Hi, I've got the next machine for us. Orchard and vineyard owners, and the contractors who work for them, keep asking our dealers for a small tracked diesel tiller with backfill augers, to put loose soil back sideways into trenches under trees and vines. The operator walks on its left. The same shaft has to take a tiller rotor instead, and tools weigh up to 100 kg with soil on them. We'd sell 300 a year. Owners do their own repairs, so wearing parts should be ones any farm shop can get.

What it has to do: 28 hp, about 1.2 km/h at work, augers reaching 1.4 m across and 180 mm into the ground. At the row end the tool comes up within 5 s and clears the ground by 250 mm. We need two tool speeds, 300 to 400 rpm for augers and 450 to 600 for fine tilling. Without its tool it must pass a 1.1 m gap. At work nothing may stand higher than 950 mm, because branches hang low, and with the tool up it can't be longer than 2.6 m or it won't turn between rows. Keep it under 1,000 kg dry with augers so a light trailer takes it, mean ground pressure under 40 kPa, and 100 mm of clearance between the tracks. If the tool's clutch control breaks, the tool has to stop by itself.

Parts and labour should come to about €5,000. We're a welding and machining shop with a foundry nearby. There's no money for press tools for body panels, and two people build each machine, so nothing should need special lifting gear or fitting by trial.

# The design

**What the orchard row fixes**

The machine must be low, short and narrow, yet put nearly all of 20.6 kW into a shaft that digs. I take 865 kg dry with augers as the mass estimate. With a 100 kg tool in place of the 20 kg augers and 45 kg of fluids, it is 990 kg. The load cases are full engine torque at the tool, both tracks slipping, and a 100 kg tool held out level.

**Design decisions**

1. **One horizontal cylinder, set along the frame.** A bought single-cylinder diesel gives 89 N m at 2,200 rpm. A three-cylinder engine runs smoother but costs more, and €5,000 decides. The head points to the rear, the hood top stays at 750 mm, and the crankshaft lies parallel to both driven shafts, so belts need no bevel gears.

2. **Belts and gears, not hydrostatic drive.** A pump and motors losing a quarter of the power would put 5 kW of heat into oil. Two B-section belts run forward to a bought transaxle, and three run back to the tool. They also slip under overload. Owners can buy them anywhere.

3. **Tracks that slip before the drive strains.** The 180 mm tracks bear on 840 mm between the outer rollers. 990 × 9.81 / (2 × 0.18 × 0.84) gives 32 kPa. At a friction coefficient of 1, each sprocket needs 990 × 9.81 / 2 × 0.092 = 447 N m. The working gear, 49 to 1 behind a 140/180 belt drive, could give the pair over 4 kN m, so grip is the limit. Eight teeth at 72 mm pitch and 35 rpm give 1.2 km/h. Rollers and idlers all use the same sealed 6205 bearing. A screw tensions each idler; backed off by 60 mm, it lets the track off.

4. **The tool swings about its own input shaft.** A pivot 100 mm below that shaft would move the pulley by 2 × 100 × sin 32° = 106 mm over the 64° lift, far more than the 37 mm of slack the tensioner handles. So the case hangs on hollow trunnions around the input shaft, and belt length stays constant.

5. **A gear train down the leg.** A chain would be cheaper, but it stretches and needs a tensioner inside a slim leg that runs in soil. A sliding gear on the input shaft gives 18/39 or 24/33 teeth. Three idlers then reach the output, 575 mm from the pivot. Low gives 89 × 6.37 × 0.85 = 482 N m at 345 rpm; high gives 544 rpm. The tooth force in the leg is 6.9 kN and loads each idler twice, so each of its two bearings carries about 6.9 kN. A 6205 ball bearing rated at 14 kN would last about 350 hours there. NJ2205 roller bearings go in instead. The output runs in 30309 taper bearings.

6. **A tool clutch that fails to "off".** A spring pulls the jockey roller up into the slack lower run. The engine pulley needs 89 / 0.07 = 1,270 N of belt pull. At a tension ratio of 5, the slack side needs 318 N, and the spring gives about 510 N. The hand lever holds it past centre through a cable and rocker. Let go, or with a broken cable, the jockey drops by its weight, slackens the belts and brakes the tool pulley. A jockey pressed on by its own spring would keep driving after a cable break.

7. **One cylinder for the lift.** A 100 kg tool held level needs 981 N × 0.575 m = 564 N m; the case brings that to an estimated 890 N m, too much for a quick hand crank. At 100 bar a 50 mm bore pushes with 19.6 kN. Its smallest lever, at full depth, is 94 mm, which gives 1.84 kN m. Closed valve ports hold the load, but a burst hose would drop it, so a hose-burst valve is screwed into the cylinder's lift port. Lowering sends 6.6 × 50² / (50² − 30²) = 10.3 l/min out of that port, and the valve closes at 16 l/min; whether it stays open when a 100 kg tool is lowered is to be tested. For tool changes a steel prop, a channel bent from 4 mm plate, is laid over the raised cylinder's bare rod. It is 166 mm long in a gap of 169 mm and stops the rod from going in. With 890 N m on a lever of 147 mm it carries 6.1 kN. Two M6 bolts stow it on the right of the hood frame.

8. **Two identical augers.** Both flights have the same hand, so all soil moves one way. Opposite hands would send it two ways. Each 296 mm flight is four welded 4 mm sections. One pair of helical dies makes all 2,400 sections a year. A 40 mm hexagon and one M12 cross bolt connect each auger, so a rotor swaps in with spanners.

**How 300 a year shapes the pieces**

- Frame: sawn S235 tube, mainly 80 × 60 × 4, with laser-cut plates, welded in a jig.
- Hood, deck, skirt and guard: 2 mm DC01, laser-cut, then bent or rolled unless flat. Large radii are rolled, so no panel needs a press tool.
- Tool case: two sand-cast ductile iron halves with 8 mm walls and 3° draft, bored and faced. The volume pays for patterns, not die casting.
- Pulleys and jockey rollers: sand-cast iron, turned.
- Gears: 16MnCr5, hobbed and case-hardened. Shafts: 42CrMo4.
- Track rollers and idler wheels: turned from continuously cast ductile iron bar, with both bearing seats bored in one pass.
- Bought: engine, transaxle, tracks, belts, bearings, seals, cylinder, pump, valve with tank, battery, switches, air cleaner and small fittings.

**Lines that must miss the belts**

Four clips under the left sill hold suction, pressure, lift and lowering hoses clear. The clutch cable has an adjuster at each end. The battery feeds the starter directly and everything else through a 30 A fuse. Key and stop button both cut the fuel solenoid.

**Building it with two people**

1. Weld and paint the frame.
2. Bolt up the transaxle; fit sprockets, idlers, rollers and tracks.
3. Build the tool case on its right half at the bench, then hang it by its pedestals on the sloping plate and pin the cylinder.
4. Lower in the engine; fit pulleys, jockey and rocker.
5. Lower the hood frame; fit pump, hose clips and belts.
6. Fit levers, battery, lift prop, decks, skirts, oil tank with its hoses, guard and hood; then the tool clutch lever and its cable.
7. Slide on and cross-bolt the augers.

The belts go on over the pulleys' free ends before the oil tank, decks, skirts and guard, so a belt change may need these off again; that is a weak spot, and a way to change belts with fewer of them off has to be worked out before release. Two lids open over the engine, and the case has a level plug and drains.

**Check against the brief**

- Power and working speed: met, 20.6 kW and 1.2 km/h.
- Auger reach: met, 1,557 mm over the flights. The middle 340 mm has no flight; whether the right auger's soil gets across it, past the case's leg, is to be tested.
- Depth and lift: met, 203 mm deep and 311 mm clear.
- Lift time: met by calculation. 314 cm³ at 6.6 l/min takes 2.9 s, or about 3.6 s with leakage.
- 100 kg tools: met, 1.84 kN m at the weakest point against 890 N m.
- Tool speeds: met, 345 and 544 rpm.
- Width without tool: met, 995 mm over the decompressor handle.
- Height at work: met, 846 mm at the air cleaner's cap and 940 mm at the tool lever's grip while it is thrown. Stopping the tool can't wait for a place clear of branches, so the lever counts too; a stem 40 mm longer would pass through 980 mm. The grip ends 394 mm left of the machine's middle and the belt guard's side stands at 302 mm, which leaves the hand 394 − 302 = 92 mm. A guard 20 mm wider would leave 72 mm, too little for four fingers.
- Length, tool raised: met, about 2,345 mm over clutch knob and augers.
- Mass: 865 kg, an estimate to be weighed.
- Ground pressure: mean met, 32 kPa. The rear rollers' share with a raised tool is to be tested.
- Clearance between the tracks: met, 118 mm under the transaxle.
- Tool stops on cable failure: provided for; stopping time to be tested.
- Rotor on the same shaft: provided for by the hexagon and cross bolt; to be tested with a rotor.
- No press tools for body panels: met.
- Assembly by two people: to be tested. The engine, transaxle and tool case need an ordinary shop hoist; belts, clutch cable and brake shoe are set by adjustment. The output's taper bearings aren't yet: each may be 0.2 mm wider than nominal, more than their 0.1 mm of end float, so shims chosen by measuring must be added under an output cap.
- Common spares: met for belts and bearings, which are standard sizes. Missed for auger flights, sprockets, track rollers and idler wheels, which only we make; the buyer must say whether stock at our dealers will do. Whether farm shops can get the 180 × 72 × 35 tracks is to be asked.
- Cost: not costed; parts and labour must be priced against the €5,000 before release. The single cylinder, bought transaxle, belt drives and identical augers serve it.

One weak spot I don't accept: there is no hold-to-run control or start interlock, which some markets will require. A hold-to-run lever must open the tool and track clutches when let go and put on the parking brake, or the machine could roll off downhill; switches on both clutches must block the starter until they are open; linkage and stopping time have to be worked out and tested. Nor do I accept that the augers turn without a shield and carry the soil to the left, where the operator walks: one has to be designed for the three M8 seats on the case.

Weak spots still open: The tool lever may need up to about 190 × 300 / 260 = 219 N; with the hand 40 mm further out it would be 190 N. If that is too much for the buyer's operators, the spring must be stiffer, so that it needs less stretch, and the lever's eye shorter to suit. Augers of one hand push the machine sideways; how hard, against the tracks' grip, has to be worked out.

One I accept: The engine can't give full tool torque while the tracks slip.

The model below has neither the hold-to-run lever nor the starter switches nor the auger shield yet, and I won't release it without them.

design.py (build123d, millimetres) builds the pieces and their assembly, and ends with product, the parts list, where each made piece names the folder of its shop programs. Its other words: bodies: what moves as one, the first standing still; joins: how the copies of a body hold; joints: a tree, each at 0 in the pose drawn; stops: copies that meet at the end of a range; loops: pins that close a linkage; couples: gears, screws, belts and cables; followers: pushed along until they touch; springs: their two ends; cables: drawn only; order: each copy with the way it comes from, and how far; show: about six seconds of the product at work; digs: goes into the ground; yearly: how many are made in a year; spec: the ratings, loads, sizes and flows of such a product; drives: what moves each axis; tools: tool points with their payload. Part 1 of 5:

FILE: design.py
"""Tracked orchard tiller, 28 hp diesel, with its two backfill augers fitted.

x runs to the right, y forward and z up. The tool hangs at the rear; the operator walks on the left.
"""
import math
from contextlib import contextmanager
from functools import cache

from build123d import *


# Running gear; points are (y, z)
TRACK_X = 380
TRACK_W, TRACK_LINKS, TRACK_PITCH = 180, 35, 72
CARCASS_T, CORD_DEPTH, TREAD_H, GUIDE_LUG_H = 20, 11, 16, 21
SPROCKET, SPROCKET_TEETH, SPROCKET_T, SPROCKET_TIP_R = (468, 220), 8, 20, 98
SPROCKET_R = SPROCKET_TEETH * TRACK_PITCH / math.tau - CORD_DEPTH
SPROCKET_HUB_D, SPROCKET_HUB_L, HALF_SHAFT_D = 64, 60, 35
ROLLER_D, ROLLER_L, ROLLER_WAIST_D, ROLLER_WAIST_L = 112, 116, 64, 72
ROLLER_Z = TREAD_H + CARCASS_T + ROLLER_D / 2
ROLLER_YS = (-420, -140, 140, 420)
TOP_ROLLER = (-15, 235)
IDLER, IDLER_D, IDLER_RIM_W, HUB_D, HUB_L = (-457, 208), 140, 22, 70, 68
AXLE_HOLE_D, SEAL_LAND, SLEEVE_D, SLEEVE_FLANGE, WHEEL_SEAL_W = 25.2, 9, 35, (56, 5), 7
BEAM_GAP, BEAM_T, BEAM_TOP, BEAM_DECK_Y = 128, 6, 166, (-333, 350)
SPACER_YS, SPACER_Z, SPACER_D = (-322, -238, 238, 322), 98, 25
FORK_GAP, FORK_T, FORK_BRIDGE_Y, BRIDGE_T = 80, 8, -366, 12
GUIDE_SIZE, GUIDE_Y, SLIDER_SIZE, SLIDER_L, GUIDE_END_SIZE, GUIDE_END_T = 50, (-306, -150), 40, 155, 45, 16
GUIDE_TUBE = (GUIDE_SIZE, GUIDE_SIZE, 4.5)
GUIDE_Z = BEAM_TOP + BEAM_T + GUIDE_SIZE / 2
# Run in by 60, the idler lets the track off. Outward the new track stops it; a worn one lets it go 15 further
TENSION_RANGE = (0, GUIDE_Y[0] - FORK_BRIDGE_Y)

# Main frame
FRAME_TUBE = (80, 60, 4)
CROSS_Z = BEAM_TOP + BEAM_T + FRAME_TUBE[1] / 2
CROSS_TOP = CROSS_Z + FRAME_TUBE[1] / 2
FRONT_CROSS_Y, REAR_CROSS_Y, FRONT_CROSS_L = 300, -220, 880
RAIL_XS, RAIL_Z, RAIL_Y = (-172, 205), 312, (-560, 540)  # the left rail stands inboard of the tool belts
RAIL_BOTTOM, RAIL_TOP = RAIL_Z - FRAME_TUBE[0] / 2, RAIL_Z + FRAME_TUBE[0] / 2
BEARER_XS, BEARER_W, BEARER_T = (-40, 130), 60, 20
HORN_T, RAM_LUG_T, TAB_T = 8, 12, 12
ENGINE_BOLT_YS = (-160, 255)
PAD_T, PAD_BOLTS = 12, [(x, y) for x in (-45, 45) for y in (-32, 32)]

# Engine, transaxle and belts; B section, pulleys to ISO 4183
# The engine turns anticlockwise, seen from its flywheel: the tool belts' lower run and the travel belts' upper run are the slack ones
CRANK, FLYWHEEL_D, FLYWHEEL_X, CRANKCASE_X = (0, 440), 400, (-138, -78), -70
TRAVEL_INPUT, CLUTCH_X = (610, 480), -143
ENGINE_PULLEY_D, CLUTCH_PULLEY_D, TOOL_PULLEY_D = 140, 180, 250  # pitch diameters
BELT_PITCH_W, BELT_H, BELT_TOP, GROOVE_DEPTH, GROOVE_PITCH, RIM_EDGE = 14, 11, 4.2, 15, 19, 12
GROOVE_ANGLES = {ENGINE_PULLEY_D: 34, CLUTCH_PULLEY_D: 34, TOOL_PULLEY_D: 38}
TRAVEL_BELT_XS, TOOL_BELT_XS = [-169 - GROOVE_PITCH * k for k in range(2)], [-227 - GROOVE_PITCH * k for k in range(3)]
PULLEY_FLOOR, PULLEY_PCD, PULLEY_PILOT_D = 45, 66, 36
TOOL_HUB_Z, TAPER_Z, TAPER_D, TAPER = (187, RIM_EDGE - TOOL_BELT_XS[-1]), (219, 274), 29.8, 1 / 10
TOOL_PULLEY_DISHES = [((28, 90), 238, TOOL_HUB_Z[0]), ((28, 106), 250, TOOL_HUB_Z[1])]  # radii, floor, face
JOCKEY_D, JOCKEY_W, JOCKEY_AXLE_Z = 160, 60, (-27.5, 32.5)
JOCKEY_DISHES = [((35, 72), side * 6, side * JOCKEY_W / 2) for side in (-1, 1)]
JOCKEY, JOCKEY_PIVOT, JOCKEY_HOOK, JOCKEY_DROP, JOCKEY_T = (-190, 385), (-526, 510), (-405, 441), 11, 10
JOCKEY_PIN_D, JOCKEY_BOSS_D, JOCKEY_BOSS_L = 25, 40, 40
JOCKEY_X, JOCKEY_STAND_X, STAND_X = TOOL_BELT_XS[1] + JOCKEY_AXLE_Z[1], -184, RAIL_XS[0] + FRAME_TUBE[1] / 2
BRAKE_DRUM_D, LINING_T, SHOE_ZS, SHOE_BOLTS, SHOE_TAKE_UP = 200, 5, (-7, 23), [(152, 8), (177, 8)], 4  # from the drum's axis
ROCKER, ROCKER_ARM, ROCKER_SWING, ROCKER_STOP_Z, CABLE_STAND_OFF = (-330, 665), 75, 46, 590, 24
SPRING_D, SPRING_WIRE, SPRING_FREE_L, SPRING_COILS = 46, 8, 218, 19  # its lengths are taken from hook to hook
EYE_BOLT_D, EYE_BOLT_L, EYE_REACH = 10, 40, 20  # DIN 444; from the spring's hook to the bolt's lug
KEEPER_R, KEEPER_ANGLES, KEEPER_ROD_D, KEEPER_FINGER_L, BELT_REST_L = 95, (111, 236), 10, 80, 150
BELT_RESTS = [(-305, 522), (-432, RAIL_TOP + KEEPER_ROD_D / 2)]  # under the upper and the lower run
BELT_IDLER, BELT_IDLER_TRAVEL, IDLER_STAND_T = (252, 540), (-55, 20), 8  # suits belts 9 shorter to 41 longer than nominal
PUMP, PUMP_X, PUMP_BOLT_SPAN = (120, 500), 165, 106  # SAE A two-bolt flange
DECOMPRESSOR = (-350, 485)
CLUTCH_HOOK, HOOK_SEAT, HOOK_SWING = (770, 596), 94.5, 20

# Tool case, in its own axes: u rearward from the lift pivot, v up, z to the left
PIVOT, CASE_TILT, LIFT_RANGE = (-695, 463), 12.5, (-26, 38)
SPEED_MODULE, LOW_TEETH, HIGH_TEETH, SPEED_FACE = 4, (18, 39), (24, 33), 22
LEG_MODULE, PINION_TEETH, IDLER_TEETH, OUTPUT_TEETH, LEG_FACE = 5, 17, 24, 28, 30
BACKLASH, RIM_GAP, SHIFT_TRAVEL, TOOTH_RIDGE = 0.25, 38, 48, 0.5
SPLINE_MODULE, LAY_SPLINES, OUTPUT_SPLINES, SPLINE_PLAY = 2, 19, 26, 0.06
LAY_ANGLE, RISE_ANGLE, LEG_ANGLE = -12, 10, -21
CASE_HALF, LEG_HALF, CASE_WALL, CASE_TOP, DRAFT = 80, 38, 8, 82, 3
BOX_BOSS_Z, LEG_BOSS_Z, OUTPUT_BOSS_Z, LUG_Z, LUG_SLOT = 86, 42, 56, 28, 15.5
GEAR_SHAFT_D, GEAR_HUB_D, LAY_HALF, INPUT_HALF, IDLER_HUB_L = 35, 56, 67, 122, 52
OUTPUT_HALF, OUTPUT_D, OUTPUT_FLATS, FLATS_START, FLATS_RUN_OUT, OUTPUT_END, CROSS_BOLT_Z = 25, 45, 40, 120, 12, 240, 132
OUTPUT_SEAL, NOSE_D, NOSE_L, WRAP_CUP_D, WRAP_CUP_Z = (OUTPUT_D, 65, 15), 76, 26, 86, (66, 89)
TRUNNION_D, TRUNNION_SPIGOT_D, TRUNNION_PCD, TRUNNION_FLANGE_T, RING_Z = 75, 80, 103, 10, (110, 148)
LAY_CAP_PCD, OUTPUT_CAP_PCD, CAP_T = 82, 121, 8
COVER_T, COVER_U, COVER_W, COVER_BAR = 8, (-35, 225), 176, 14
COVER_BOLTS = [(u, z) for u in (-15, 100, 188) for z in (-55, 55)]
SHIELD_BOLTS = [(240, z) for z in (-54, 11, 54)]  # they take an implement's shield; the middle one stands off the joint
SHIELD_SEAT_D, SHIELD_SEAT_V = 20, 69
LEVEL_PLUG = (262, 6)  # with the tool as drawn it gives 4 l of oil, in which both change wheels dip at any depth
SELECTOR_U, SELECTOR_ARM_V, TOWER_H, TOWER_PCD, BREATHER_U = 146, 66, 32, 56, 15
SELECTOR_ARM_T, TOWER_FLANGE_T, RAM_EYE_ROOM, COVER_TAP_DEPTH = 6, 9, 66, 22
SELECTOR_HUB_D, SELECTOR_PIN, HANDLE_PIN = 24, (4, 11), (6, 14)  # cross pins: diameter, distance from the rod's end
SHIFT_RAIL, SHIFT_RAIL_D, SHIFT_RAIL_Z, SHIFT_SLEEVE_D, SHIFT_SLEEVE_L = (46, 50), 12, (58, 72), 22, 64
SHIFT_COLLAR_D, SHIFT_GROOVE_D, SHIFT_FORK_T, SHIFT_PIN, SHIFT_PIN_D, SHIFT_PIN_DEPTH = 60, 48, 12, (78, 63), 6, 20
DETENT_BALL_D, DETENT_GROOVE_W, DETENT_GROOVE_DEPTH, DETENT_L = 10, 8, 3, 33
SELECTOR_SWING = math.degrees(math.atan2(SHIFT_TRAVEL / 2, SELECTOR_U - SHIFT_PIN[0]))
SLOPE, PEDESTAL_H, SLOPE_T, SLOPE_W, RING_D = 45, 125, 12, 140, 120
FOOT_X, FOOT_BOLTS = (100, 210), [(x, s) for x in (160, 193) for s in (-48, 48)]
RAM_ANCHOR, RAM_LUG, RAM_PIN_D, RAM_CLOSED, RAM_STROKE = (-298, CROSS_Z), (52, -146), 25, 340, 160
PROP_SIZE, PROP_T, PROP_L, PROP_DROP = (50, 40), 4, 166, 10  # stowed, its middle lies this far below its bolts

# Augers: the two are alike, so that both sweep the soil the same way
AUGER_SPAN, AUGER_TUBE_D, AUGER_WALL, SOCKET_Z, SOCKET_D, SOCKET_SPIGOT_D = 1580, 60, 5, (84, 160), 52, 50.5
FLIGHT_D, FLIGHT_PITCH, FLIGHT_T, FLIGHT_ARC, FLIGHTS, FLIGHT_START = 296, 275, 4, 199, 4, 170
FLIGHT_PHASE, FLIGHT_STEP = -83, FLIGHT_ARC + 0.3  # a root gap for the butt welds

# Hood and its frame
SHEET_T, BAR, BAR_WALL = 2, 30, 3
HOOD_X, HOOD_Y, HOOD_TOP, HOOD_BOTTOM, HOOD_R = (-245, 285), (-518, 788), 750, 612, 30
LID_X, LID_SEAM_Y, SEAM = (-154, 229), 200, 1
WINDOW, WINDOW_SIZE, FILLER, FILLER_HOLE_D = (52, 22), (185, 275), (20, -372), 100
HINGE_YS, LATCH_YS, LID_OPEN, LATCH_PIVOT = (-470, -170, 100, 300, 600), (-350, 58, 308, 612), 105, (-44, 10)
BASE_RIVETS, CATCH_RIVETS = (-30, -14), (12, 26)
SILL_Z, BOW_Z = 629, HOOD_TOP - SHEET_T - BAR / 2
SILL_XS = (HOOD_X[0] + SHEET_T + BAR / 2, HOOD_X[1] - SHEET_T - BAR / 2)
BOW_X = (SILL_XS[0] + BAR / 2, SILL_XS[1] - BAR / 2)
BOW_YS = (HOOD_Y[0] + BAR / 2, 335, HOOD_Y[1] - BAR / 2)
POST_XS, POST_YS, POST_FOOT_T = (-120, 238), (BOW_YS[0] + BAR, BOW_YS[1] + BAR), 8
POST_BOLT_YS = (-16, 16)
FACE_SCREW_XS, SILL_SCREW_XS = (-180, 20, 220), (-195, -34, 110, 238)
SIDE_SCREW_YS, SIDE_RAIL_ZS = (-480, -250, 20, 275, 395, 730), (425, 593)
EXHAUST_Z, EXHAUST_SLOT_X, EXHAUST_SLOT_H, EXHAUST_D = 684, (-13, 185), 64, 42
SILENCER, EXHAUST_HEADING, EXHAUST_ROLL, EXHAUST_SET_BOLT = (-52, -445), -36, 300, 22
LIP_X, LIP_OUT, LIP_DROP = -58, 38, 46
HOSE_D, HOSE_BORE, INTAKE, CLEANER, CLEANER_OUTLET_Z = 58, 48, (-415, 682), (388, 335), 712

# Deck, skirt, guard and controls
DECK_Z, SKIRT_X, SKIRT_BOTTOM, DECK_Y, DECK_SEAM_Y, SKIRT_R = SILL_Z - BAR / 2, -490, 378, (-490, 795), 98, 70
SKIRT_RAIL_X, ARM_Z = SKIRT_X + SHEET_T + BAR / 2, DECK_Z - BAR / 2
DECK_ARM_YS, HANGER_YS, SKIRT_SCREW_Z, DECK_SCREW_X = (-400, 125, 320, 765), (125, 320, 540, 765), 395, -275
DECK_SCREW_YS, REAR_SKIRT_YS = (-370, -150, 60, 220, 430, 690), (-395, -180, 35)
GUARD_X, GUARD_R, GUARD_BOLT_X, GUARD_BOLT_ZS = (-302, -130), 153, -322, (410, 500, 590)  # leaves room for the hand on the tool lever
GUARD_TAIL, GUARD_STAY_T, GUARD_STAY_ROOT, GUARD_STAY_BOLT_XS = 20, 8, 105, (-286, -230)
LEVER_X, LEVER_Z, LEVER_YS, LEVER_SWING, LEVER_T, LEVER_BORE = -325, 520, (532, 592, 652, 712), 15, 8, 10.2
GATE, GEAR_GATE = (110, 18), (110, 72)
STEM_D, STEM_OFFSET, STEM_FOOT, STEM_TOPS = 12, 22, 40, {"Steering stem": 198, "Range stem": 150, "Gear stem": 254}
LINK_Z, LINK_D, LINK_SET, LINK_R, LINK_END_X, LEVER_RAIL_X = 590, 12, 25, 18, -118, -415
OIL_FILLER, OIL_FILLER_OUTLET = (60, -58), (0, -32, -48)  # from its bolt in the middle bow
TANK_BOLT_YS, TANK_BOLT_ZS = (-106, 64), (421, 526)
TANK_BOLTS, VALVE_PIVOT = [(y, z) for y in TANK_BOLT_YS for z in TANK_BOLT_ZS], (-372, -46, 575)
TANK_HANGER_W, TANK_HANGER_T, TANK_W = 40, 8, 143
TOOL_LEVER, TOOL_LEVER_SWING, TOOL_LEVER_STOP_R, TOOL_LEVER_EYE, TOOL_EYE_ANGLE = (-98, 644), 145, 27, 40, 97
TOOL_HEAD_L, TOOL_HEAD_W, TOOL_STEM_START, TOOL_STEM_L, TOOL_CABLE_STOP = 60, 24, 28, 260, (-12, -110)
HANDLE_D, STOP_PIN_D, CABLE_PIN_D, CABLE_SEAT_D, CLUTCH_CABLE_D = 16, 10, 12, 8, 6
ADJUSTER_Z = (-12, 22, 28)  # tip, underside and top of a cable adjuster's head, from its stop
HOSE_CLIPS = {"suction": (378, 19), "pressure": (420, 13), "lift": (-368, 13), "lower": (-493, 13)}  # y of the bolt, hose diameter
THROTTLE, THROTTLE_BOLTS, GAUGE, KEY_SWITCH = (-19, 745), [(-35, 690), (-3, 690)], (362, 683), (303, 680)
STOP_BUTTON, PILOT_LAMP, BUTTON_TRAVEL = (127, 661), (410, 684), 4
THROTTLE_KNOB, THROTTLE_HOLE, PANEL_DEPTH = (80, 0, 60), (-85, 680), 30
TRAY_X, TRAY_Y, TRAY_Z, TRAY_T, TRAY_BOLT_YS = (253, 458), (-138, 250), 358, 3, (-114, 226)
BATTERY_X, BATTERY_Y, BATTERY_SIZE, CLAMP_SPAN, CANOPY_Z, CANOPY_BOLT_Z = 359, 56, (172, 305, 208), 330, 610, 592
CLAMP_T, BATTERY_STOP, GUSSET_W, CANOPY_BOLT_YS = 6, (10, 120), 30, (-80, 135)
REGULATOR_Y, FUSE_BOX_Y, BOX_SCREW_SPAN = -330, 302, 70
BOX_SCREW_YS = [y + side * BOX_SCREW_SPAN / 2 for y in (REGULATOR_Y, FUSE_BOX_Y) for side in (-1, 1)]

# Standard parts
HEX = {6: (10, 4, 5.2), 8: (13, 5.3, 6.8), 10: (16, 6.4, 8.4), 12: (18, 7.5, 10.8), 16: (24, 10, 14.8)}  # flats, head, nut
CLEAR = {6: 6.6, 8: 9, 10: 11, 12: 13.5, 16: 17.5}
BEARINGS = {6205: (25, 52, 15), 6206: (30, 62, 16), "NJ2205": (25, 52, 18), 30309: (45, 100, 27.25)}
KEYS = {27: (8, 7, 4), 35: (10, 8, 5)}  # DIN 6885 by shaft: width, height, depth in the shaft
SEAT_FIT, SLIP_FIT, SPIGOT_PLAY = 0.012, 0.014, 0.04  # bearing seats are k6 where they turn, g6 where they stand; spigots slip in
AXLE_TAP_DEPTH, TRACK_TAP_DEPTH, GEAR_PIN_D, CROSS_HOLE_D = 26, 32, 24.5, 12.2
WASHER_T, SHIM_T, WELD_PLAY = 4, 1.8, 0.3  # ISO 7094 M12; DIN 988; on the diameter of what is welded into a hole
LOCK_NUT_H = {6: 7, 8: 9.2, 12: 14.4}  # ISO 7040
RIVET_NUTS = {6: (9, 11, 11.5, 6.5), 8: (11, 13, 15.5, 8)}  # countersunk: hole, head, length once set, length of thread
CLIP_GROOVE_D, CLIP_GROOVE_W, CLIP_LAND = 55, 2.15, 4  # DIN 472, 52 x 2

X, Y, Z = Vector(1, 0, 0), Vector(0, 1, 0), Vector(0, 0, 1)
CUT, THROUGH = Mode.SUBTRACT, 400


def polar(origin, length, angle):
    return origin[0] + length * math.cos(math.radians(angle)), origin[1] + length * math.sin(math.radians(angle))


def ring_of(centre, pcd, count, start=45):
    return [polar(centre, pcd / 2, start + 360 * k / count) for k in range(count)]


def on_leg(along, across):
    return polar(polar(IDLER_SHAFTS[0], along, LEG_ANGLE), across, LEG_ANGLE + 90)


ROCKER_HOOK, ROCKER_EYE = (polar(ROCKER, side * ROCKER_ARM, -ROCKER_SWING / 2) for side in (-1, 1))
SPRING_L = math.dist(JOCKEY_HOOK, ROCKER_HOOK)
INPUT_SHAFT = (0, 0)
LAY_SHAFT = polar(INPUT_SHAFT, SPEED_MODULE * sum(LOW_TEETH) / 2, LAY_ANGLE)
FIRST_IDLER = polar(LAY_SHAFT, LEG_MODULE * (PINION_TEETH + IDLER_TEETH) / 2, RISE_ANGLE)
IDLER_SHAFTS = [polar(FIRST_IDLER, LEG_MODULE * IDLER_TEETH * k, LEG_ANGLE) for k in range(3)]
OUTPUT_SHAFT = polar(IDLER_SHAFTS[2], LEG_MODULE * (IDLER_TEETH + OUTPUT_TEETH) / 2, LEG_ANGLE)
CASE_SCREWS = [on_leg(118, 86), on_leg(218, 89), on_leg(118, -86), on_leg(218, -89), polar(OUTPUT_SHAFT, 94, -75),
               polar(LAY_SHAFT, 112, -70), polar(INPUT_SHAFT, 92, 215)]
CASE_SCREW_EARS = [LEG_ANGLE - 90] * 2 + [LEG_ANGLE + 90] * 2 + [105, 110, 35]  # the way from each screw to the wall
DRAIN = on_leg(288, -48)
LEVEL_FACE = (LEVEL_PLUG, 26, CASE_HALF - 1.6)
TRUNNION_SCREWS = ring_of(INPUT_SHAFT, TRUNNION_PCD, 6, 30)
LAY_CAP_BOLTS = ring_of(LAY_SHAFT, LAY_CAP_PCD, 4)
OUTPUT_CAP_BOLTS = ring_of(OUTPUT_SHAFT, OUTPUT_CAP_PCD, 4)
CASE_BORES = [(INPUT_SHAFT, TRUNNION_SPIGOT_D), (LAY_SHAFT, BEARINGS[6206][1]), (OUTPUT_SHAFT, BEARINGS[30309][1])]
CASE_SPOT_FACES = [(FIRST_IDLER, 46, BOX_BOSS_Z), (RAM_LUG, 44, LUG_Z), (DRAIN, 28, LEG_BOSS_Z),
                   *((p, 52, LEG_BOSS_Z) for p in IDLER_SHAFTS[1:]), *((p, 28, LEG_BOSS_Z) for p in CASE_SCREWS)]
# Outlines are rows of circles (x, y, radius), anticlockwise
CASE_BOX = [(*INPUT_SHAFT, 76), (*LAY_SHAFT, 96), (255, -48, 38), (288, 22, 28), (200, 59.5, 28), (-28, 53.5, 34)]
CASE_ROOM = [(*INPUT_SHAFT, 68), (*LAY_SHAFT, 88), (255, -48, 30), (288, 22, 20), (195, 46, 20), (-28, 40, 26)]
CASE_LEG, CASE_WINDOW = [(*FIRST_IDLER, 77), (*OUTPUT_SHAFT, 88)], ((-24, 172), (40, 110), 8)
TRACK_WHEELS = [(*SPROCKET, SPROCKET_R), (*TOP_ROLLER, ROLLER_D / 2), (*IDLER, IDLER_D / 2),
                (ROLLER_YS[0], ROLLER_Z, ROLLER_D / 2), (ROLLER_YS[-1], ROLLER_Z, ROLLER_D / 2)]
# Bent rods and tubes: diameter, first straight, angle, bend radius, second straight
SHIFT_LINK = (LINK_D, LINK_END_X - LEVER_X - LINK_R, 90, LINK_R, LINK_SET - LINK_R + LEVER_T / 2 - 0.5)
SELECTOR_LEVER = (STEM_D, 82, 40, 24, 160)
CLUTCH_HANDLE = (HANDLE_D, 140, 80, 36, 303)
DECOMPRESSOR_HANDLE = (8, 460, 90, 16, 85)
EXHAUST_PIPE = (EXHAUST_D, 165, 24, 84, 48)


# ---------------------------------------------------------------- sketches and features that pieces share

def tangents(circles):
    """The straight runs from each circle to the next; a negative radius is passed on its other side."""
    runs = []
    for a, b in zip(circles, circles[1:] + circles[:1]):
        out = math.degrees(math.atan2(b[1] - a[1], b[0] - a[0]) - math.acos((a[2] - b[2]) / math.dist(a[:2], b[:2])))
        runs.append((polar(a, a[2], out), polar(b, b[2], out)))
    return runs


def wrapped(circles, grow=0):
    """The outline that a band takes round the circles."""
    runs = tangents([(x, y, r + grow) for x, y, r in circles])
    with BuildSketch() as sketch:
        with BuildLine():
            for (start, end), (onward, _) in zip(runs, runs[1:] + runs[:1]):
                run = Line(start, end)
                TangentArc(end, onward, tangent=run % 1)
        make_face()
    return sketch.sketch


def polygon(corners):
    """A polygon through corners (x, y), or (x, y, radius) where they are rounded."""
    points = [c[:2] for c in corners]
    area = sum(a[0] * b[1] - a[1] * b[0] for a, b in zip(points, points[1:] + points[:1]))
    with BuildSketch() as sketch:
        Polygon(*(points if area > 0 else points[::-1]), align=None)
        for x, y, radius in (c for c in corners if len(c) == 3 and c[2]):
            fillet(sketch.vertices().sort_by_distance((x, y, 0))[0], radius)
    return sketch.sketch


def rectangle(xs, ys, radius=0):
    return polygon([(xs[0], ys[0], radius), (xs[1], ys[0], radius), (xs[1], ys[1], radius), (xs[0], ys[1], radius)])


def folded(points, thickness, radius):
    """The section of a bent sheet: one face runs through the points, and the metal lies to its left."""
    points = [Vector(p) for p in points]
    ways = [(b - a).normalized() for a, b in zip(points, points[1:])]
    face, back = [], []
    for point, before, after in zip(points, ways[:1] + ways, ways + ways[-1:]):
        turn = before.cross(after).Z
        other = point + Z.cross(before + after) * (thickness / (1 + before.dot(after)))
        radii = (0, 0) if abs(turn) < 1e-9 else (radius + thickness, radius) if turn > 0 else (radius, radius + thickness)
        face.append((point.X, point.Y, radii[0]))
        back.append((other.X, other.Y, radii[1]))
    return polygon(face + back[::-1])


def stepped(start, outside, bore=(), edge=0.5):
    """Half the section of a turned piece, from steps (diameter, z where it ends), with its outer corners chamfered."""
    def stairs(steps):
        return [Vector(d / 2, z) for (d, end), begin in zip(steps, [start] + [s[1] for s in steps]) for z in (begin, end)]
    loop = stairs(outside) + stairs(bore or [(0, outside[-1][1])])[::-1]
    corners = []
    for before, point, after in zip(loop[-1:] + loop, loop, loop[1:] + loop[:1]):
        arrive, leave = point - before, after - point
        size = min(edge, arrive.length, leave.length)
        broken = point.X > 0 and arrive.cross(leave).Z > 0
        corners += [point - arrive.normalized() * size, point + leave.normalized() * size] if broken else [point]
    return Plane.XZ * polygon([(a.X, a.Y) for a, b in zip(corners, corners[1:] + corners[:1]) if (a - b).length > 1e-6])


def both_ways(steps):
    """Start and steps of a piece that is the same either side of z = 0."""
    back = [(d, -inner[1]) for (d, _), inner in zip(steps[:0:-1], steps[-2::-1])]
    return -steps[-1][1], back + list(steps)


def toothed(module, teeth, backlash=BACKLASH, tip_room=0):
    """A 20 degree involute spur gear with a tooth on +x."""
    pitch, pressure = module * teeth / 2, math.radians(20)
    base, root, tip = pitch * math.cos(pressure), pitch - 1.25 * module, pitch + module + tip_room

    def half_width(r):
        roll = math.acos(min(base / r, 1))
        return math.degrees((math.pi * module / 2 - backlash) / (2 * pitch) + math.tan(pressure) - pressure - math.tan(roll) + roll)
    blend, rise = 0.44 * module, (0.4 + 3.5 / teeth) * module  # the hob leaves a fillet
    foot = max(base, root + rise)
    radii = [foot + (tip - foot) * (k / 5) ** 1.5 for k in range(6)]
    step, toe = 360 / teeth, half_width(foot) + math.degrees(blend / root)
    with BuildLine() as tooth:
        for side in (-1, 1):
            flank = Spline([polar((0, 0), r, side * half_width(r)) for r in radii])
            neck = polar((0, 0), root + rise, side * half_width(foot))
            Bezier(polar((0, 0), root, side * toe), polar((0, 0), root, side * half_width(foot)), neck, weights=(1, 0.7, 1))
            if root + rise < base:
                Line(flank @ 0, neck)
        ThreePointArc([polar((0, 0), tip, side * half_width(tip)) for side in (-1, 0, 1)])
        ThreePointArc([polar((0, 0), root, a) for a in (toe, step / 2, step - toe)])
    return Face(Wire([edge.rotate(Axis.Z, k * step) for k in range(teeth) for edge in tooth.edges()]))


def block(xs, ys, zs, radius=0, mode=Mode.ADD):
    """A box between the given limits, with all edges rounded."""
    solid = Solid.make_box(*(abs(b - a) for a, b in (xs, ys, zs)), Plane((min(xs), min(ys), min(zs))))
    add(solid.fillet(radius, solid.edges()) if radius else solid, mode=mode)


def barrel(start, way, d, length, mode=Mode.ADD):
    add(Solid.make_cylinder(d / 2, length, Plane(start, z_dir=way)), mode=mode)


def drill(points, d):
    """Holes right through, along z."""
    with Locations(*points):
        Hole(d / 2, depth=THROUGH)


def slot(a, b, width):
    return wrapped([(*a, width / 2), (*b, width / 2)])


def hexagon(flats):
    return polygon(ring_of((0, 0), flats / math.cos(math.pi / 6), 6, 0))


def box_section(w, h, wall):
    with BuildSketch() as sketch:
        RectangleRounded(w, h, 1.5 * wall)
        RectangleRounded(w - 2 * wall, h - 2 * wall, 0.5 * wall, mode=CUT)
    return sketch.sketch


def keyway_top(d):
    return d / 2 + KEYS[d][1] - KEYS[d][2] + 0.3


def keyway(d):
    extrude(rectangle((0, keyway_top(d)), (-KEYS[d][0] / 2, KEYS[d][0] / 2)), THROUGH, both=True, mode=CUT)


def keyseat(d, z, length):
    width, _, depth = KEYS[d]
    reach = (length - width) / 2
    extrude(Plane.YZ.offset(d / 2 - depth) * slot((0, z - reach), (0, z + reach), width), depth + 3, mode=CUT)


def belt_section(pitch_d, low, high):
    """The section of a groove, or of the belt bent into it, between two heights over the pitch line."""
    lean = math.tan(math.radians(GROOVE_ANGLES[pitch_d] / 2))
    return polygon([(h, side * (BELT_PITCH_W / 2 + h * lean)) for h, side in ((high, -1), (high, 1), (low, 1), (low, -1))])


def belt_grooves(pitch_d, zs):
    for z in zs:
        revolve(Pos(pitch_d / 2, 0, z) * (Plane.XZ * belt_section(pitch_d, BELT_TOP - GROOVE_DEPTH, BELT_TOP + 1)), Axis.Z, mode=CUT)


def dishes(hollows):
    """Cast hollows between a wheel's hub and rim."""
    for (inner, outer), floor, face in hollows:
        mouth = face + math.copysign(5, face - floor)
        narrow, wide = (abs(z - face) * math.tan(math.radians(DRAFT)) for z in (floor, mouth))
        revolve(Plane.XZ * polygon([(inner - wide, mouth), (inner + narrow, floor, 6), (outer - narrow, floor, 6), (outer + wide, mouth)]), Axis.Z, mode=CUT)


def on_taper(z):
    return (TAPER_D - TAPER * (z - TAPER_Z[0])) / 2, z


def plate(outline, thickness, *holes):
    """A flat piece on z = 0; holes are (diameter, points)."""
    with BuildPart() as piece:
        extrude(outline, thickness, dir=Z)
        for d, points in holes:
            drill(points, d)
    return piece.part


def tube(plane, span, section=(BAR, BAR, BAR_WALL), nuts=(), thread=6):
    """Box tube along the plane's normal; nuts: (the side that is drilled for rivet nuts, places along the tube)."""
    hole, head = RIVET_NUTS[thread][:2]
    with BuildPart() as piece:
        extrude(plane.offset(span[0]) * box_section(*section), span[1] - span[0], dir=plane.z_dir)
        for side, places in nuts:
            half = section[0 if abs(side.dot(plane.x_dir)) > 0.5 else 1] / 2
            with Locations(*(Plane(plane.z_dir * place + side * half, z_dir=side) for place in places)):
                CounterSinkHole(hole / 2, head / 2, section[2], counter_sink_angle=90)
    return piece.part


def bent_path(d, first, angle, radius, second):
    with BuildLine() as path:
        lead = Line((0, 0), (first, 0))
        bend = JernArc(lead @ 1, lead % 1, radius, angle)
        Line(bend @ 1, bend @ 1 + (bend % 1) * second)
    return path.wire()


def bent_rod(sizes, wall=0, pin=None):
    with BuildPart() as piece:
        with BuildSketch(Plane.YZ):
            Circle(sizes[0] / 2)
            if wall:
                Circle(sizes[0] / 2 - wall, mode=CUT)
        sweep(path=bent_path(*sizes))
        if pin:
            drill([(pin[1], 0)], pin[0])
    return piece.part


def turned(start, outside, bore=(), edge=0.5):
    with BuildPart() as piece:
        revolve(stepped(start, outside, bore, edge), Axis.Z)
    return piece.part


# ---------------------------------------------------------------- main frame

def make_front_cross_tube():
    return tube(Plane.YZ, (-FRONT_CROSS_L / 2, FRONT_CROSS_L / 2), FRAME_TUBE)


def make_rear_cross_tube():
    reach = TRACK_X - GUIDE_SIZE / 2
    return tube(Plane.YZ, (-reach, reach), FRAME_TUBE)


def make_riser():
    return tube(Plane.XY, (0, RAIL_BOTTOM - CROSS_TOP), GUIDE_TUBE)


def make_rail():
    """Rivet nuts in its top take the feet of the hood posts."""
    return tube(Plane.ZX, RAIL_Y, FRAME_TUBE, [(Z, [y + dy for y in POST_YS for dy in POST_BOLT_YS])], thread=8)


def make_engine_bearer():
    span = (REAR_CROSS_Y - 20, FRONT_CROSS_Y + 20)
    return plate(rectangle((-BEARER_W / 2, BEARER_W / 2), span), BEARER_T, (16, [(0, y) for y in ENGINE_BOLT_YS]))


def make_axle_pad():
    return plate(rectangle((-60, 60), (-52, 52), 8), PAD_T, (CLEAR[12], PAD_BOLTS))


def make_rail_horn():
    """One on each side of a rail's rear end; they carry the slope plate."""
    seat = polar((PIVOT[0] - RAIL_Y[0], PIVOT[1] - RAIL_Z), PEDESTAL_H + SLOPE_T, -SLOPE)
    low, high = polar(seat, -62, SLOPE), polar(seat, 62, SLOPE)
    return plate(polygon([low, (-42, -38, 4), (0, -26, 10), (100, -26, 6), (100, 26, 6), (62, 26, 10), high]), HORN_T)


def make_slope_plate():
    reach, edge = FRAME_TUBE[1] / 2 + HORN_T, SLOPE_W / 2
    left, right = RAIL_XS[0] - reach, RAIL_XS[1] + reach
    notch = [(-52, -edge), (-52, 22, 15), (52, 22, 15), (52, -edge)]  # the case's lug swings through it
    outline = polygon([(left, -edge, 4), *notch, (right, -edge, 4), (right, edge, 4), (left, edge, 4)])
    return plate(outline, SLOPE_T, (12, [(side * x, s) for side in (-1, 1) for x, s in FOOT_BOLTS]))


def make_guard_stay():  # reaches out from the left rail's horn, under the tool pulley, to the belt guard's tail
    root, tip = RAIL_XS[0] - FRAME_TUBE[1] / 2 - HORN_T, GUARD_STAY_BOLT_XS[0] - GUARD_TAIL / 2
    outline = polygon([(root, 0, 4), (root, GUARD_STAY_ROOT), (root - GUARD_TAIL, GUARD_STAY_ROOT, 4), (tip, GUARD_TAIL, 4), (tip, 0, 4)])
    return plate(outline, GUARD_STAY_T, (6, [(x, GUARD_TAIL / 2) for x in GUARD_STAY_BOLT_XS]))


def make_ram_lug():
    back = REAR_CROSS_Y - FRAME_TUBE[0] / 2 - RAM_ANCHOR[0]
    return plate(polygon([(back, -24), (back, 24), (-28, 29, 24), (-28, -29, 24)]), RAM_LUG_T, (RAM_PIN_D, [(0, 0)]))


def make_ram_pin():  # groove for DIN 471, 25 x 1.2
    d = RAM_PIN_D - 0.25
    return turned(-5, [(32, 0), (d, 2 * LUG_Z + 0.3), (23.9, 2 * LUG_Z + 1.6), (d, 2 * LUG_Z + 6)], edge=0.2)


def make_lift_prop():  # laid over the raised ram's bare rod, it stops the rod from going in
    half, depth = PROP_SIZE[0] / 2, PROP_SIZE[1]
    with BuildPart() as prop:
        extrude(folded([(-half, depth), (-half, 0), (half, 0), (half, depth)], PROP_T, PROP_T), PROP_L)
        for side in (-1, 1):
            barrel((PROP_DROP, 0, (PROP_L + side * BOX_SCREW_SPAN) / 2), Y, CLEAR[6], PROP_T, CUT)
    return prop.part


# ---------------------------------------------------------------- running gear

def beam_outline():
    end, low = ROLLER_YS[-1] + 34, ROLLER_Z - 32
    return polygon([(-end, low, 28), (end, low, 28), (end, ROLLER_Z + 18, 20), (end - 50, BEAM_TOP, 8),
                    (50 - end, BEAM_TOP, 8), (-end, ROLLER_Z + 18, 20)])


def make_inner_side_plate():
    return plate(beam_outline(), BEAM_T, (AXLE_HOLE_D, [(y, ROLLER_Z) for y in ROLLER_YS]))


def make_outer_side_plate():
    return plate(beam_outline(), BEAM_T, (AXLE_HOLE_D, [(y, ROLLER_Z) for y in ROLLER_YS]),
                 (CLEAR[10], [(y, SPACER_Z) for y in SPACER_YS]))


def make_beam_top():
    half = BEAM_GAP / 2 + BEAM_T
    return plate(rectangle((-half, half), BEAM_DECK_Y, 3), BEAM_T)


def make_beam_spacer():
    return turned(0, [(SPACER_D, BEAM_GAP)], [(0, BEAM_GAP - AXLE_TAP_DEPTH), (10, BEAM_GAP)])


def make_top_roller_lug():
    drop = TOP_ROLLER[1] - BEAM_TOP - BEAM_T
    return plate(polygon([(-28, -drop), (28, -drop), (24, 24, 20), (-24, 24, 20)]), BEAM_T, (AXLE_HOLE_D, [(0, 0)]))


def bearing_reach(hub_length, land=CLIP_LAND):
    """From a hub's middle to the outer face of each of its two bearings."""
    return hub_length / 2 - land - CLIP_GROOVE_W


def hub_bore(length, land=CLIP_LAND):
    """N7 bore for two 52 mm bearings between circlips."""
    d, reach = BEARINGS[6205][1] - 0.02, bearing_reach(length, land)
    return both_ways([(d, reach), (CLIP_GROOVE_D, reach + CLIP_GROOVE_W), (d, length / 2)])[1]


def track_axle(width):
    """It lies in holes of both cheeks and ends short of their faces, so that its bolts clamp sleeves, bearings and spacer."""
    end = width / 2 - 0.5
    return turned(-end, [(BEARINGS[6205][0] - SLIP_FIT, end)], both_ways([(0, end - TRACK_TAP_DEPTH), (16, end)])[1])


def bearing_spacer(hub_length):
    half = bearing_reach(hub_length, SEAL_LAND) - BEARINGS[6205][2]
    return turned(-half, [(33, half)], [(AXLE_HOLE_D, half)], 0.3)


def make_track_roller():
    """Its two treads run either side of the track's guide lugs."""
    return turned(*both_ways([(ROLLER_WAIST_D, ROLLER_WAIST_L / 2), (ROLLER_D, ROLLER_L / 2)]), hub_bore(ROLLER_L, SEAL_LAND), 0.3)


def make_roller_axle():
    return track_axle(BEAM_GAP + 2 * BEAM_T)


def make_roller_spacer():
    return bearing_spacer(ROLLER_L)


def make_idler_wheel():
    """Its rim runs between the track's guide lugs."""
    return turned(*both_ways([(IDLER_D, IDLER_RIM_W / 2), (HUB_D, HUB_L / 2)]), hub_bore(HUB_L, SEAL_LAND), 0.3)


def make_idler_axle():
    return track_axle(FORK_GAP + 2 * FORK_T)


def make_idler_spacer():
    return bearing_spacer(HUB_L)


def make_seal_sleeve():  # the seal's lips run on it, and its flange covers the seal 1 mm from the hub
    length, (d, thickness) = BEAM_GAP / 2 - bearing_reach(ROLLER_L, SEAL_LAND), SLEEVE_FLANGE
    return turned(0, [(SLEEVE_D, length - thickness), (d, length)], [(BEARINGS[6205][0], length)])


def make_fork_arm():
    root, drop = FORK_BRIDGE_Y - IDLER[0], GUIDE_Z - IDLER[1]
    outline = polygon([(-24, -24, 20), (root, drop - 21), (root, drop + 25), (-24, 26, 20)])
    return plate(outline, FORK_T, (AXLE_HOLE_D, [(0, 0)]))


def make_fork_bridge():
    return plate(rectangle((-FORK_GAP / 2, FORK_GAP / 2), (-23, 27)), BRIDGE_T)


def make_fork_slider():
    half = SLIDER_SIZE / 2
    return plate(rectangle((-half, half), (-half, half), 3), SLIDER_L)


def make_slider_guide():
    return tube(Plane.ZX, (0, GUIDE_Y[1] - GUIDE_Y[0]), GUIDE_TUBE)


def make_guide_end():
    half = GUIDE_END_SIZE / 2
    return plate(rectangle((-half, half), (-half, half), 3), GUIDE_END_T, (16, [(0, 0)]))


def make_sprocket(stock=0):
    tooth = polygon([(SPROCKET_R - 6, -17), (SPROCKET_TIP_R, -8, 5), (SPROCKET_TIP_R, 8, 5), (SPROCKET_R - 6, 17)])
    with BuildPart() as sprocket:
        with BuildSketch():
            Circle(SPROCKET_R)
            with PolarLocations(0, SPROCKET_TEETH):
                add(tooth)
            Circle(SPROCKET_HUB_D / 2 + 0.2 - stock, mode=CUT)
        extrude(amount=SPROCKET_T)
    return sprocket.part


def make_sprocket_hub():
    half = SPROCKET_HUB_L / 2
    with BuildPart() as hub:
        revolve(stepped(-half, [(SPROCKET_HUB_D + 8, -SPROCKET_T / 2), (SPROCKET_HUB_D, half)], [(HALF_SHAFT_D, half)]), Axis.Z)
        keyway(HALF_SHAFT_D)
    return hub.part


# ---------------------------------------------------------------- belt drive

def make_engine_pulley():
    grooves = [FLYWHEEL_X[0] - x for x in TRAVEL_BELT_XS + TOOL_BELT_XS]
    end = grooves[-1] + RIM_EDGE
    with BuildPart() as pulley:
        revolve(stepped(0, [(110, grooves[0] - RIM_EDGE), (ENGINE_PULLEY_D + 2 * BELT_TOP, end)],
                        [(PULLEY_PILOT_D, PULLEY_FLOOR), (96, end)]), Axis.Z)
        belt_grooves(ENGINE_PULLEY_D, grooves)
        drill(ring_of((0, 0), PULLEY_PCD, 4), CLEAR[10])
    return pulley.part


def make_tool_pulley(hollows=TOOL_PULLEY_DISHES):  # brake drum and grooves; its end bolt draws it on a taper under the belts
    (start, end), grooves = TOOL_HUB_Z, [-x for x in TOOL_BELT_XS]
    with BuildPart() as pulley:
        revolve(stepped(start, [(BRAKE_DRUM_D, grooves[0] - RIM_EDGE), (TOOL_PULLEY_D + 2 * BELT_TOP, end)]), Axis.Z)
        revolve(Plane.XZ * polygon([(0, start), on_taper(start), on_taper(end), (0, end)]), Axis.Z, mode=CUT)
        dishes(hollows)
        belt_grooves(TOOL_PULLEY_D, grooves)
        keyway(INPUT_KEYS[1][0])
    return pulley.part


def make_jockey_roller(hollows=JOCKEY_DISHES):  # it runs on the belts' backs, so it is larger than the engine pulley
    with BuildPart() as roller:
        revolve(stepped(*both_ways([(JOCKEY_D, JOCKEY_W / 2)]), hub_bore(JOCKEY_W), 0.3), Axis.Z)
        dishes(hollows)
    return roller.part


def make_jockey_axle():  # a bolt right through clamps it to arm or stand
    (start, end), (d, _, width) = JOCKEY_AXLE_Z, BEARINGS[6205]
    collar = bearing_reach(JOCKEY_W) - width - 0.1
    return turned(start, [(d - SLIP_FIT, -collar), (31, collar), (d - SLIP_FIT, end)], [(12.5, end)], 0.3)


def from_jockey_pivot(y, z):
    return y - JOCKEY_PIVOT[0], z - JOCKEY_PIVOT[1]


SHOE_PLACE = Rot(0, 0, JOCKEY_DROP) * Pos(*from_jockey_pivot(*PIVOT))


def make_jockey_arm():  # let go, it drops by its weight, gives the tool belts 37 mm of slack and brakes the tool pulley
    nose, knee = from_jockey_pivot(*JOCKEY), from_jockey_pivot(*polar(JOCKEY_HOOK, EYE_REACH + TAB_T / 2, -90))
    heel, toe = (tuple((SHOE_PLACE * Pos(y + dy, z)).position)[:2] for (y, z), dy in zip(SHOE_BOLTS, (-SHOE_TAKE_UP, 0)))
    with BuildPart() as arm:
        with BuildSketch():
            add(wrapped([(0, 0, 26), (*heel, 14), (*knee, 26)]))
            add(wrapped([(*knee, 26), (*nose, 22)]))
            add(slot(heel, toe, JOCKEY_T), mode=CUT)
        extrude(amount=JOCKEY_T, dir=Z)
        drill([(0, 0)], JOCKEY_PIN_D + 0.2)
        drill([nose], 12)
    return arm.part


def make_brake_shoe():
    outline = rectangle((BRAKE_DRUM_D / 2 - 10, SHOE_BOLTS[1][0] + 12), SHOE_ZS, 4)
    return plate(outline, TAB_T, (BRAKE_DRUM_D + 2 * LINING_T, [(0, 0)]), (8, SHOE_BOLTS))


def make_brake_lining():
    with BuildPart() as lining:
        add(make_ring(BRAKE_DRUM_D, BRAKE_DRUM_D + 2 * LINING_T, TAB_T))
        block((0, BRAKE_DRUM_D), SHOE_ZS, (0, TAB_T), mode=Mode.INTERSECT)
    return lining.part


def make_clutch_rocker():  # the clutch cable pulls one end down, and the other lifts the jockey through its spring
    lug = polar(ROCKER_HOOK, EYE_REACH + TAB_T / 2, 90)
    outline = wrapped([(*lug, 19), (*ROCKER, 26), (*ROCKER_EYE, 16)])
    return plate(outline, JOCKEY_T, (JOCKEY_PIN_D + 0.2, [ROCKER]), (CABLE_PIN_D + WELD_PLAY, [ROCKER_EYE]))


def make_jockey_pin():  # runs greased in its boss; groove for DIN 471, 25 x 1.2
    d, seat = JOCKEY_PIN_D - 0.08, JOCKEY_T + JOCKEY_BOSS_L + 0.5
    return turned(0, [(d, seat), (23.9, seat + 1.3), (d, seat + 5.5)], edge=0.2)


def make_jockey_boss():
    return turned(0, [(JOCKEY_BOSS_D, JOCKEY_BOSS_L)], [(JOCKEY_PIN_D, JOCKEY_BOSS_L)])


def make_cable_pin():
    """The cable's end is looped round its groove and crimped shut."""
    start, end = (CABLE_STAND_OFF + side * (CLUTCH_CABLE_D + 1) / 2 for side in (-1, 1))
    return turned(0, [(CABLE_PIN_D, start), (CABLE_SEAT_D, end), (CABLE_PIN_D, end + 3)], edge=0.3)


def make_idler_stand():  # the belt idler is pushed down its slot and clamped between two large washers
    foot, (low, high) = RAIL_Z - BELT_IDLER[1], BELT_IDLER_TRAVEL
    with BuildPart() as stand:
        extrude(polygon([(-35, foot), (35, foot), (26, high + 26, 20), (-26, high + 26, 20)]), IDLER_STAND_T)
        extrude(slot((0, low), (0, high), 12.5), IDLER_STAND_T, dir=Z, mode=CUT)
    return stand.part


def make_jockey_stand():
    foot = RAIL_TOP - JOCKEY_PIVOT[1]
    outline = polygon([(-18, foot), (21, foot), (21, -10), (-21, -10), (-18, -45)])
    return plate(outline, TAB_T, (JOCKEY_BOSS_D + WELD_PLAY, [(0, 0)]))


def make_rocker_stand():
    (y, z), front = ROCKER, ROCKER_EYE[0] + 12
    outline = polygon([(y, RAIL_Z - 20), (front, RAIL_Z - 20), (front, ROCKER_STOP_Z + 15, 20), (y + 25, z + 32, 25),
                       (y - 32, z + 32, 25), (y - 32, z - 25, 25), (y, z - 80, 30)])
    return plate(outline, TAB_T, (JOCKEY_BOSS_D + WELD_PLAY, [ROCKER]), (KEEPER_ROD_D + 0.2, BELT_RESTS[:1]))


KEEPER_FINGERS = [polar(CRANK, KEEPER_R, angle) for angle in KEEPER_ANGLES]


def make_belt_keeper():  # its fingers stand just behind the tool belts, so that slack belts bow forward out of the grooves
    (top, low), reach = KEEPER_FINGERS, KEEPER_R + 18
    outline = polygon([(low[0] + 14, RAIL_Z), (low[0] + 14, CRANK[1]), (top[0] + 14, CRANK[1]), (top[0] + 14, top[1] + 16, 8),
                       (CRANK[0] - reach, top[1] + 16, 70), (CRANK[0] - reach, RAIL_Z)])
    return plate(outline, HORN_T, (2 * KEEPER_R - 26, [CRANK]), (KEEPER_ROD_D + WELD_PLAY, KEEPER_FINGERS))


def make_keeper_finger():
    return stem(KEEPER_FINGER_L, KEEPER_ROD_D)


def make_belt_rest():  # keeps a slack run from sagging
    return stem(BELT_REST_L, KEEPER_ROD_D)


def make_cable_stop():  # takes an adjuster of the clutch cable, or an eye bolt of the jockey's spring
    reach = CABLE_STAND_OFF + 12
    return plate(polygon([(0, -12), (reach, -12, 8), (reach, 12, 8), (0, 12)]), TAB_T, (10, [(CABLE_STAND_OFF, 0)]))


def make_jockey_spring():
    # Stretched 35 mm, it pulls with 1,400 N: 510 N in the tool belts' slack side, and still 320 N once they are 1 % longer.
    # For belts from 15 mm short to 38 mm long the cable adjusters restore the stretch, and the brake shoe is set to suit
    return turned(0, [(SPRING_D, SPRING_L)], [(SPRING_D - 2 * SPRING_WIRE, SPRING_L)], 0)


# ---------------------------------------------------------------- tool case

def drafted(outline, low, high, radius=0):
    """A cast body that narrows from z = low to high, with its far edge rounded; under z = 0 it has its draft as stock."""
    with BuildPart() as body:
        if low < 0:
            outline = Face(outline.wire().offset_2d(-low * math.tan(math.radians(DRAFT))))
        extrude(Plane.XY.offset(low) * outline, high - low, dir=Z, taper=DRAFT)
        if radius:
            fillet(body.edges().group_by(Axis.Z)[-1], radius)
    return body.part


def boss(centre, d, root, tip, mode=Mode.ADD):
    """A drafted boss, d across at its tip."""
    height = abs(tip - root)
    plane = Plane((*centre, root), z_dir=(0, 0, tip - root))
    add(Solid.make_cone(d / 2 + height * math.tan(math.radians(DRAFT)), d / 2, height, plane), mode=mode)


def case_room(stock=0):
    inside = CASE_HALF - CASE_WALL
    with BuildPart() as room:
        add(drafted(wrapped(CASE_ROOM), -stock - 1, inside, 5))
        add(drafted(wrapped(CASE_LEG, -CASE_WALL), -stock - 1, LEG_HALF - CASE_WALL, 4))
        add(drafted(rectangle(*CASE_WINDOW), -stock - 1, 42, 4))  # window under the cover
        boss(INPUT_SHAFT, 160, inside + 1, LAY_HALF + 2, CUT)
        boss(LAY_SHAFT, 100, inside + 1, LAY_HALF + 2, CUT)
        boss(FIRST_IDLER, 33, inside + 1, LEG_HALF - CASE_WALL - 2, CUT)
        boss(SHIFT_RAIL, 26, inside + 1, SHIFT_RAIL_Z[0], CUT)
    return room.part

def case_body(stock=0):
    """The left half before it is hollowed, with this much stock on the faces that are machined."""
    with BuildPart() as casting:
        add(drafted(wrapped(CASE_BOX), -stock, CASE_HALF, 8))
        add(drafted(wrapped(CASE_LEG), -stock, LEG_HALF, 8))
        fillet(casting.edges(Select.NEW), 5)
        add(drafted(wrapped([(*RAM_LUG, 29), (80, -82, 40)]), -stock, LUG_Z + 2, 2))
        add(drafted(slot(on_leg(80, 0), OUTPUT_SHAFT, 10), LEG_HALF - 1, LEG_BOSS_Z - 1))  # ribs along and across the leg
        for top, bottom in zip(CASE_SCREWS[:2], CASE_SCREWS[2:4]):
            add(drafted(slot(top, bottom, 9), LEG_HALF - 9, LEG_BOSS_Z - 1.5))
        boss(INPUT_SHAFT, 124, CASE_HALF - 2, BOX_BOSS_Z + stock)
        boss(LAY_SHAFT, 102, CASE_HALF - 2, BOX_BOSS_Z + stock)
        add(drafted(slot(INPUT_SHAFT, LAY_SHAFT, 50), CASE_HALF - 2, BOX_BOSS_Z + stock))
        boss(FIRST_IDLER, 44, CASE_HALF - 2, BOX_BOSS_Z + stock)
        boss(OUTPUT_SHAFT, 142, LEG_HALF - 2, OUTPUT_BOSS_Z + stock)
        for centre, d in [(IDLER_SHAFTS[1], 50), (IDLER_SHAFTS[2], 50), (DRAIN, 26)]:
            boss(centre, d, LEG_HALF - 2, LEG_BOSS_Z + stock)
        for centre, inward in zip(CASE_SCREWS, CASE_SCREW_EARS):
            add(drafted(slot(centre, polar(centre, 20, inward), 31), -stock, LEG_BOSS_Z - 2.5))
            boss(centre, 25, LEG_HALF - 10, LEG_BOSS_Z + stock)
    return casting.part


@cache
def bored_case():
    with BuildPart() as half:
        add(case_body())
        add(case_room(), mode=CUT)
        block((-100, 300), (CASE_TOP, CASE_TOP + 20), (-1, 100), mode=CUT)  # seat of the cover
        barrel((*RAM_LUG, 0), Z, RAM_EYE_ROOM, LUG_SLOT, CUT)  # room for the ram's eye
        for centre, d, z in CASE_SPOT_FACES:
            barrel((*centre, z), Z, d, CASE_HALF, CUT)
        for centre, d in CASE_BORES:
            drill([centre], d)
        drill(IDLER_SHAFTS, GEAR_PIN_D)
        drill([RAM_LUG], RAM_PIN_D)
        drill(TRUNNION_SCREWS, 10)
        drill(LAY_CAP_BOLTS + OUTPUT_CAP_BOLTS, 8)
        drill([DRAIN], 12)
        barrel((*SHIFT_RAIL, 0), Z, SHIFT_RAIL_D, SHIFT_RAIL_Z[1], CUT)
        for u, z in COVER_BOLTS[1::2]:
            barrel((u, CASE_TOP, z), -Y, 8, 22, CUT)
    return half.part


def shield_seats(side):
    for u, z in (p for p in SHIELD_BOLTS if p[1] * side > 0):
        barrel((u, SHIELD_SEAT_V, abs(z)), Y, SHIELD_SEAT_D, 20, CUT)
        barrel((u, SHIELD_SEAT_V, abs(z)), -Y, 8, COVER_TAP_DEPTH, CUT)


def make_left_case_half():
    with BuildPart() as half:
        add(bored_case())
        drill(CASE_SCREWS, CLEAR[10])
        shield_seats(1)
        barrel((*LEVEL_PLUG, LEVEL_FACE[2]), Z, LEVEL_FACE[1], CASE_WALL, CUT)
        drill([LEVEL_PLUG], 12)
    return half.part


def make_right_case_half():
    with BuildPart() as half:
        add(bored_case())
        drill(CASE_SCREWS, 10)
        shield_seats(-1)
        mirror(about=Plane.XY, mode=Mode.REPLACE)
    return half.part


def make_trunnion():
    """The case swings on it. Its H7 bore slides over the input shaft's bearing."""
    start, seat = CASE_HALF - 6, INPUT_HALF + BEARINGS[6206][2]
    outside = [(TRUNNION_SPIGOT_D - SPIGOT_PLAY, BOX_BOSS_Z), (124, BOX_BOSS_Z + TRUNNION_FLANGE_T),
               (85, RING_Z[0] - 2.7), (TRUNNION_D - 0.2, RING_Z[1])]
    with BuildPart() as trunnion:
        revolve(stepped(start, outside, [(BEARINGS[6206][1], seat + 0.1), (47, RING_Z[1])]), Axis.Z)
        drill(TRUNNION_SCREWS, CLEAR[10])
    return trunnion.part


def make_lay_cap():
    start, spigot = LAY_HALF + BEARINGS[6206][2] + 0.1 - BOX_BOSS_Z, BEARINGS[6206][1] - SPIGOT_PLAY
    with BuildPart() as cap:
        revolve(stepped(start, [(spigot, 0), (99, CAP_T)], [(50, start + 3), (0, CAP_T)]), Axis.Z)
        drill(ring_of((0, 0), LAY_CAP_PCD, 4), CLEAR[8])
    return cap.part


def make_output_cap():
    """Holds the cassette seal and the taper bearing, whose 0.1 mm of end float is set by the length of its spigot."""
    start, spigot = OUTPUT_HALF + BEARINGS[30309][2] + 0.05 - OUTPUT_BOSS_Z, BEARINGS[30309][1] - 4 * SPIGOT_PLAY
    bore = [(88, 0), (OUTPUT_SEAL[1], CAP_T + OUTPUT_SEAL[2]), (OUTPUT_D + 2, NOSE_L)]
    with BuildPart() as cap:
        revolve(stepped(start, [(spigot, 0), (139, CAP_T), (NOSE_D, NOSE_L)], bore), Axis.Z)
        drill(ring_of((0, 0), OUTPUT_CAP_PCD, 4), CLEAR[8])
    return cap.part


CLUSTER_HALF = RIM_GAP / 2 + SPEED_FACE
CLUSTER_REACH = CLUSTER_HALF + SHIFT_TRAVEL / 2
INPUT_KEYS = [(GEAR_SHAFT_D, 0, 125), (27, sum(TAPER_Z) / 2, 40)]  # shaft diameter, middle, length


def make_input_shaft():  # grooves for DIN 471, 35 x 1.5
    body, seat, (start, end) = GEAR_SHAFT_D - 0.06, BEARINGS[6206][0] + SEAT_FIT, TAPER_Z
    back, steps = both_ways([(body, CLUSTER_REACH), (33, CLUSTER_REACH + 1.6), (body, INPUT_HALF), (seat, INPUT_HALF + 17)])
    with BuildPart() as shaft:
        revolve(stepped(back, [*steps, (TAPER_D, end)], [(0, end - AXLE_TAP_DEPTH), (12, end)], 0.3), Axis.Z)
        revolve(Plane.XZ * polygon([on_taper(start), (TAPER_D, start), (TAPER_D, end), on_taper(end)]), Axis.Z, mode=CUT)
        for key in INPUT_KEYS:
            keyseat(*key)
    return shaft.part


def splined_shaft(splines, half, journals):
    revolve(stepped(*both_ways(journals)), Axis.Z)
    extrude(toothed(SPLINE_MODULE, splines, SPLINE_PLAY), half, both=True)


def spline_hole(splines):
    return toothed(SPLINE_MODULE, splines, 0, 0.2)


def make_lay_shaft():
    d, _, width = BEARINGS[6206]
    with BuildPart() as shaft:
        splined_shaft(LAY_SPLINES, LAY_HALF, [(d + SEAT_FIT, LAY_HALF + width)])
    return shaft.part


OUTPUT_PLAY = 0.1
OUTPUT_JOURNALS = [(OUTPUT_D + SEAT_FIT, OUTPUT_BOSS_Z), (OUTPUT_D - OUTPUT_PLAY, OUTPUT_END)]


def make_output_shaft():
    """It enters the augers at its full diameter, with no shoulder; six flats drive each."""
    flat, beyond = (OUTPUT_FLATS - OUTPUT_PLAY) / 2, OUTPUT_END + 2 * FLATS_RUN_OUT
    with BuildPart() as shaft:
        splined_shaft(OUTPUT_SPLINES, OUTPUT_HALF, OUTPUT_JOURNALS)
        for side in (-1, 1):
            cut = rectangle((flat, OUTPUT_D), (side * (FLATS_START - 1 - FLATS_RUN_OUT), side * beyond), FLATS_RUN_OUT)
            for k in range(6):
                extrude(Rot(0, 0, 60 * k) * (Plane.XZ * cut), OUTPUT_D / 2, both=True, mode=CUT)
            barrel((-OUTPUT_D, 0, side * CROSS_BOLT_Z), X, CROSS_HOLE_D, 2 * OUTPUT_D, CUT)
    return shaft.part


def gear(start, outside, rims, splines=0, bore=(), points=()):
    """A turned blank with teeth cut in each rim (module, teeth, from z, to z); points: the end of each rim that enters its mate."""
    bore = bore or [(SPLINE_MODULE * (splines - 1), outside[-1][1])]
    with BuildPart() as wheel:
        revolve(stepped(start, outside, bore, 0.3), Axis.Z)
        for module, teeth, low, high in rims:
            with BuildSketch(Plane.XY.offset(low)):
                add(toothed(module, teeth))
                Circle(max(d for d, _ in bore) / 2 + 1, mode=CUT)
            extrude(amount=high - low)
        for (module, teeth, *ends), side in zip(rims, points):
            vee = tooth_vee(module, teeth)
            cutter = extrude(wrapped(vee, 0.2), vee[0][2] - 0.4, taper=45, mode=Mode.PRIVATE)
            with PolarLocations(0, teeth, 180 / teeth):
                add(Plane((0, 0, ends[side > 0] + side * 0.2), X, Z * -side) * cutter, mode=CUT)
        if splines:
            extrude(spline_hole(splines), THROUGH, both=True, mode=CUT)
    return wheel.part
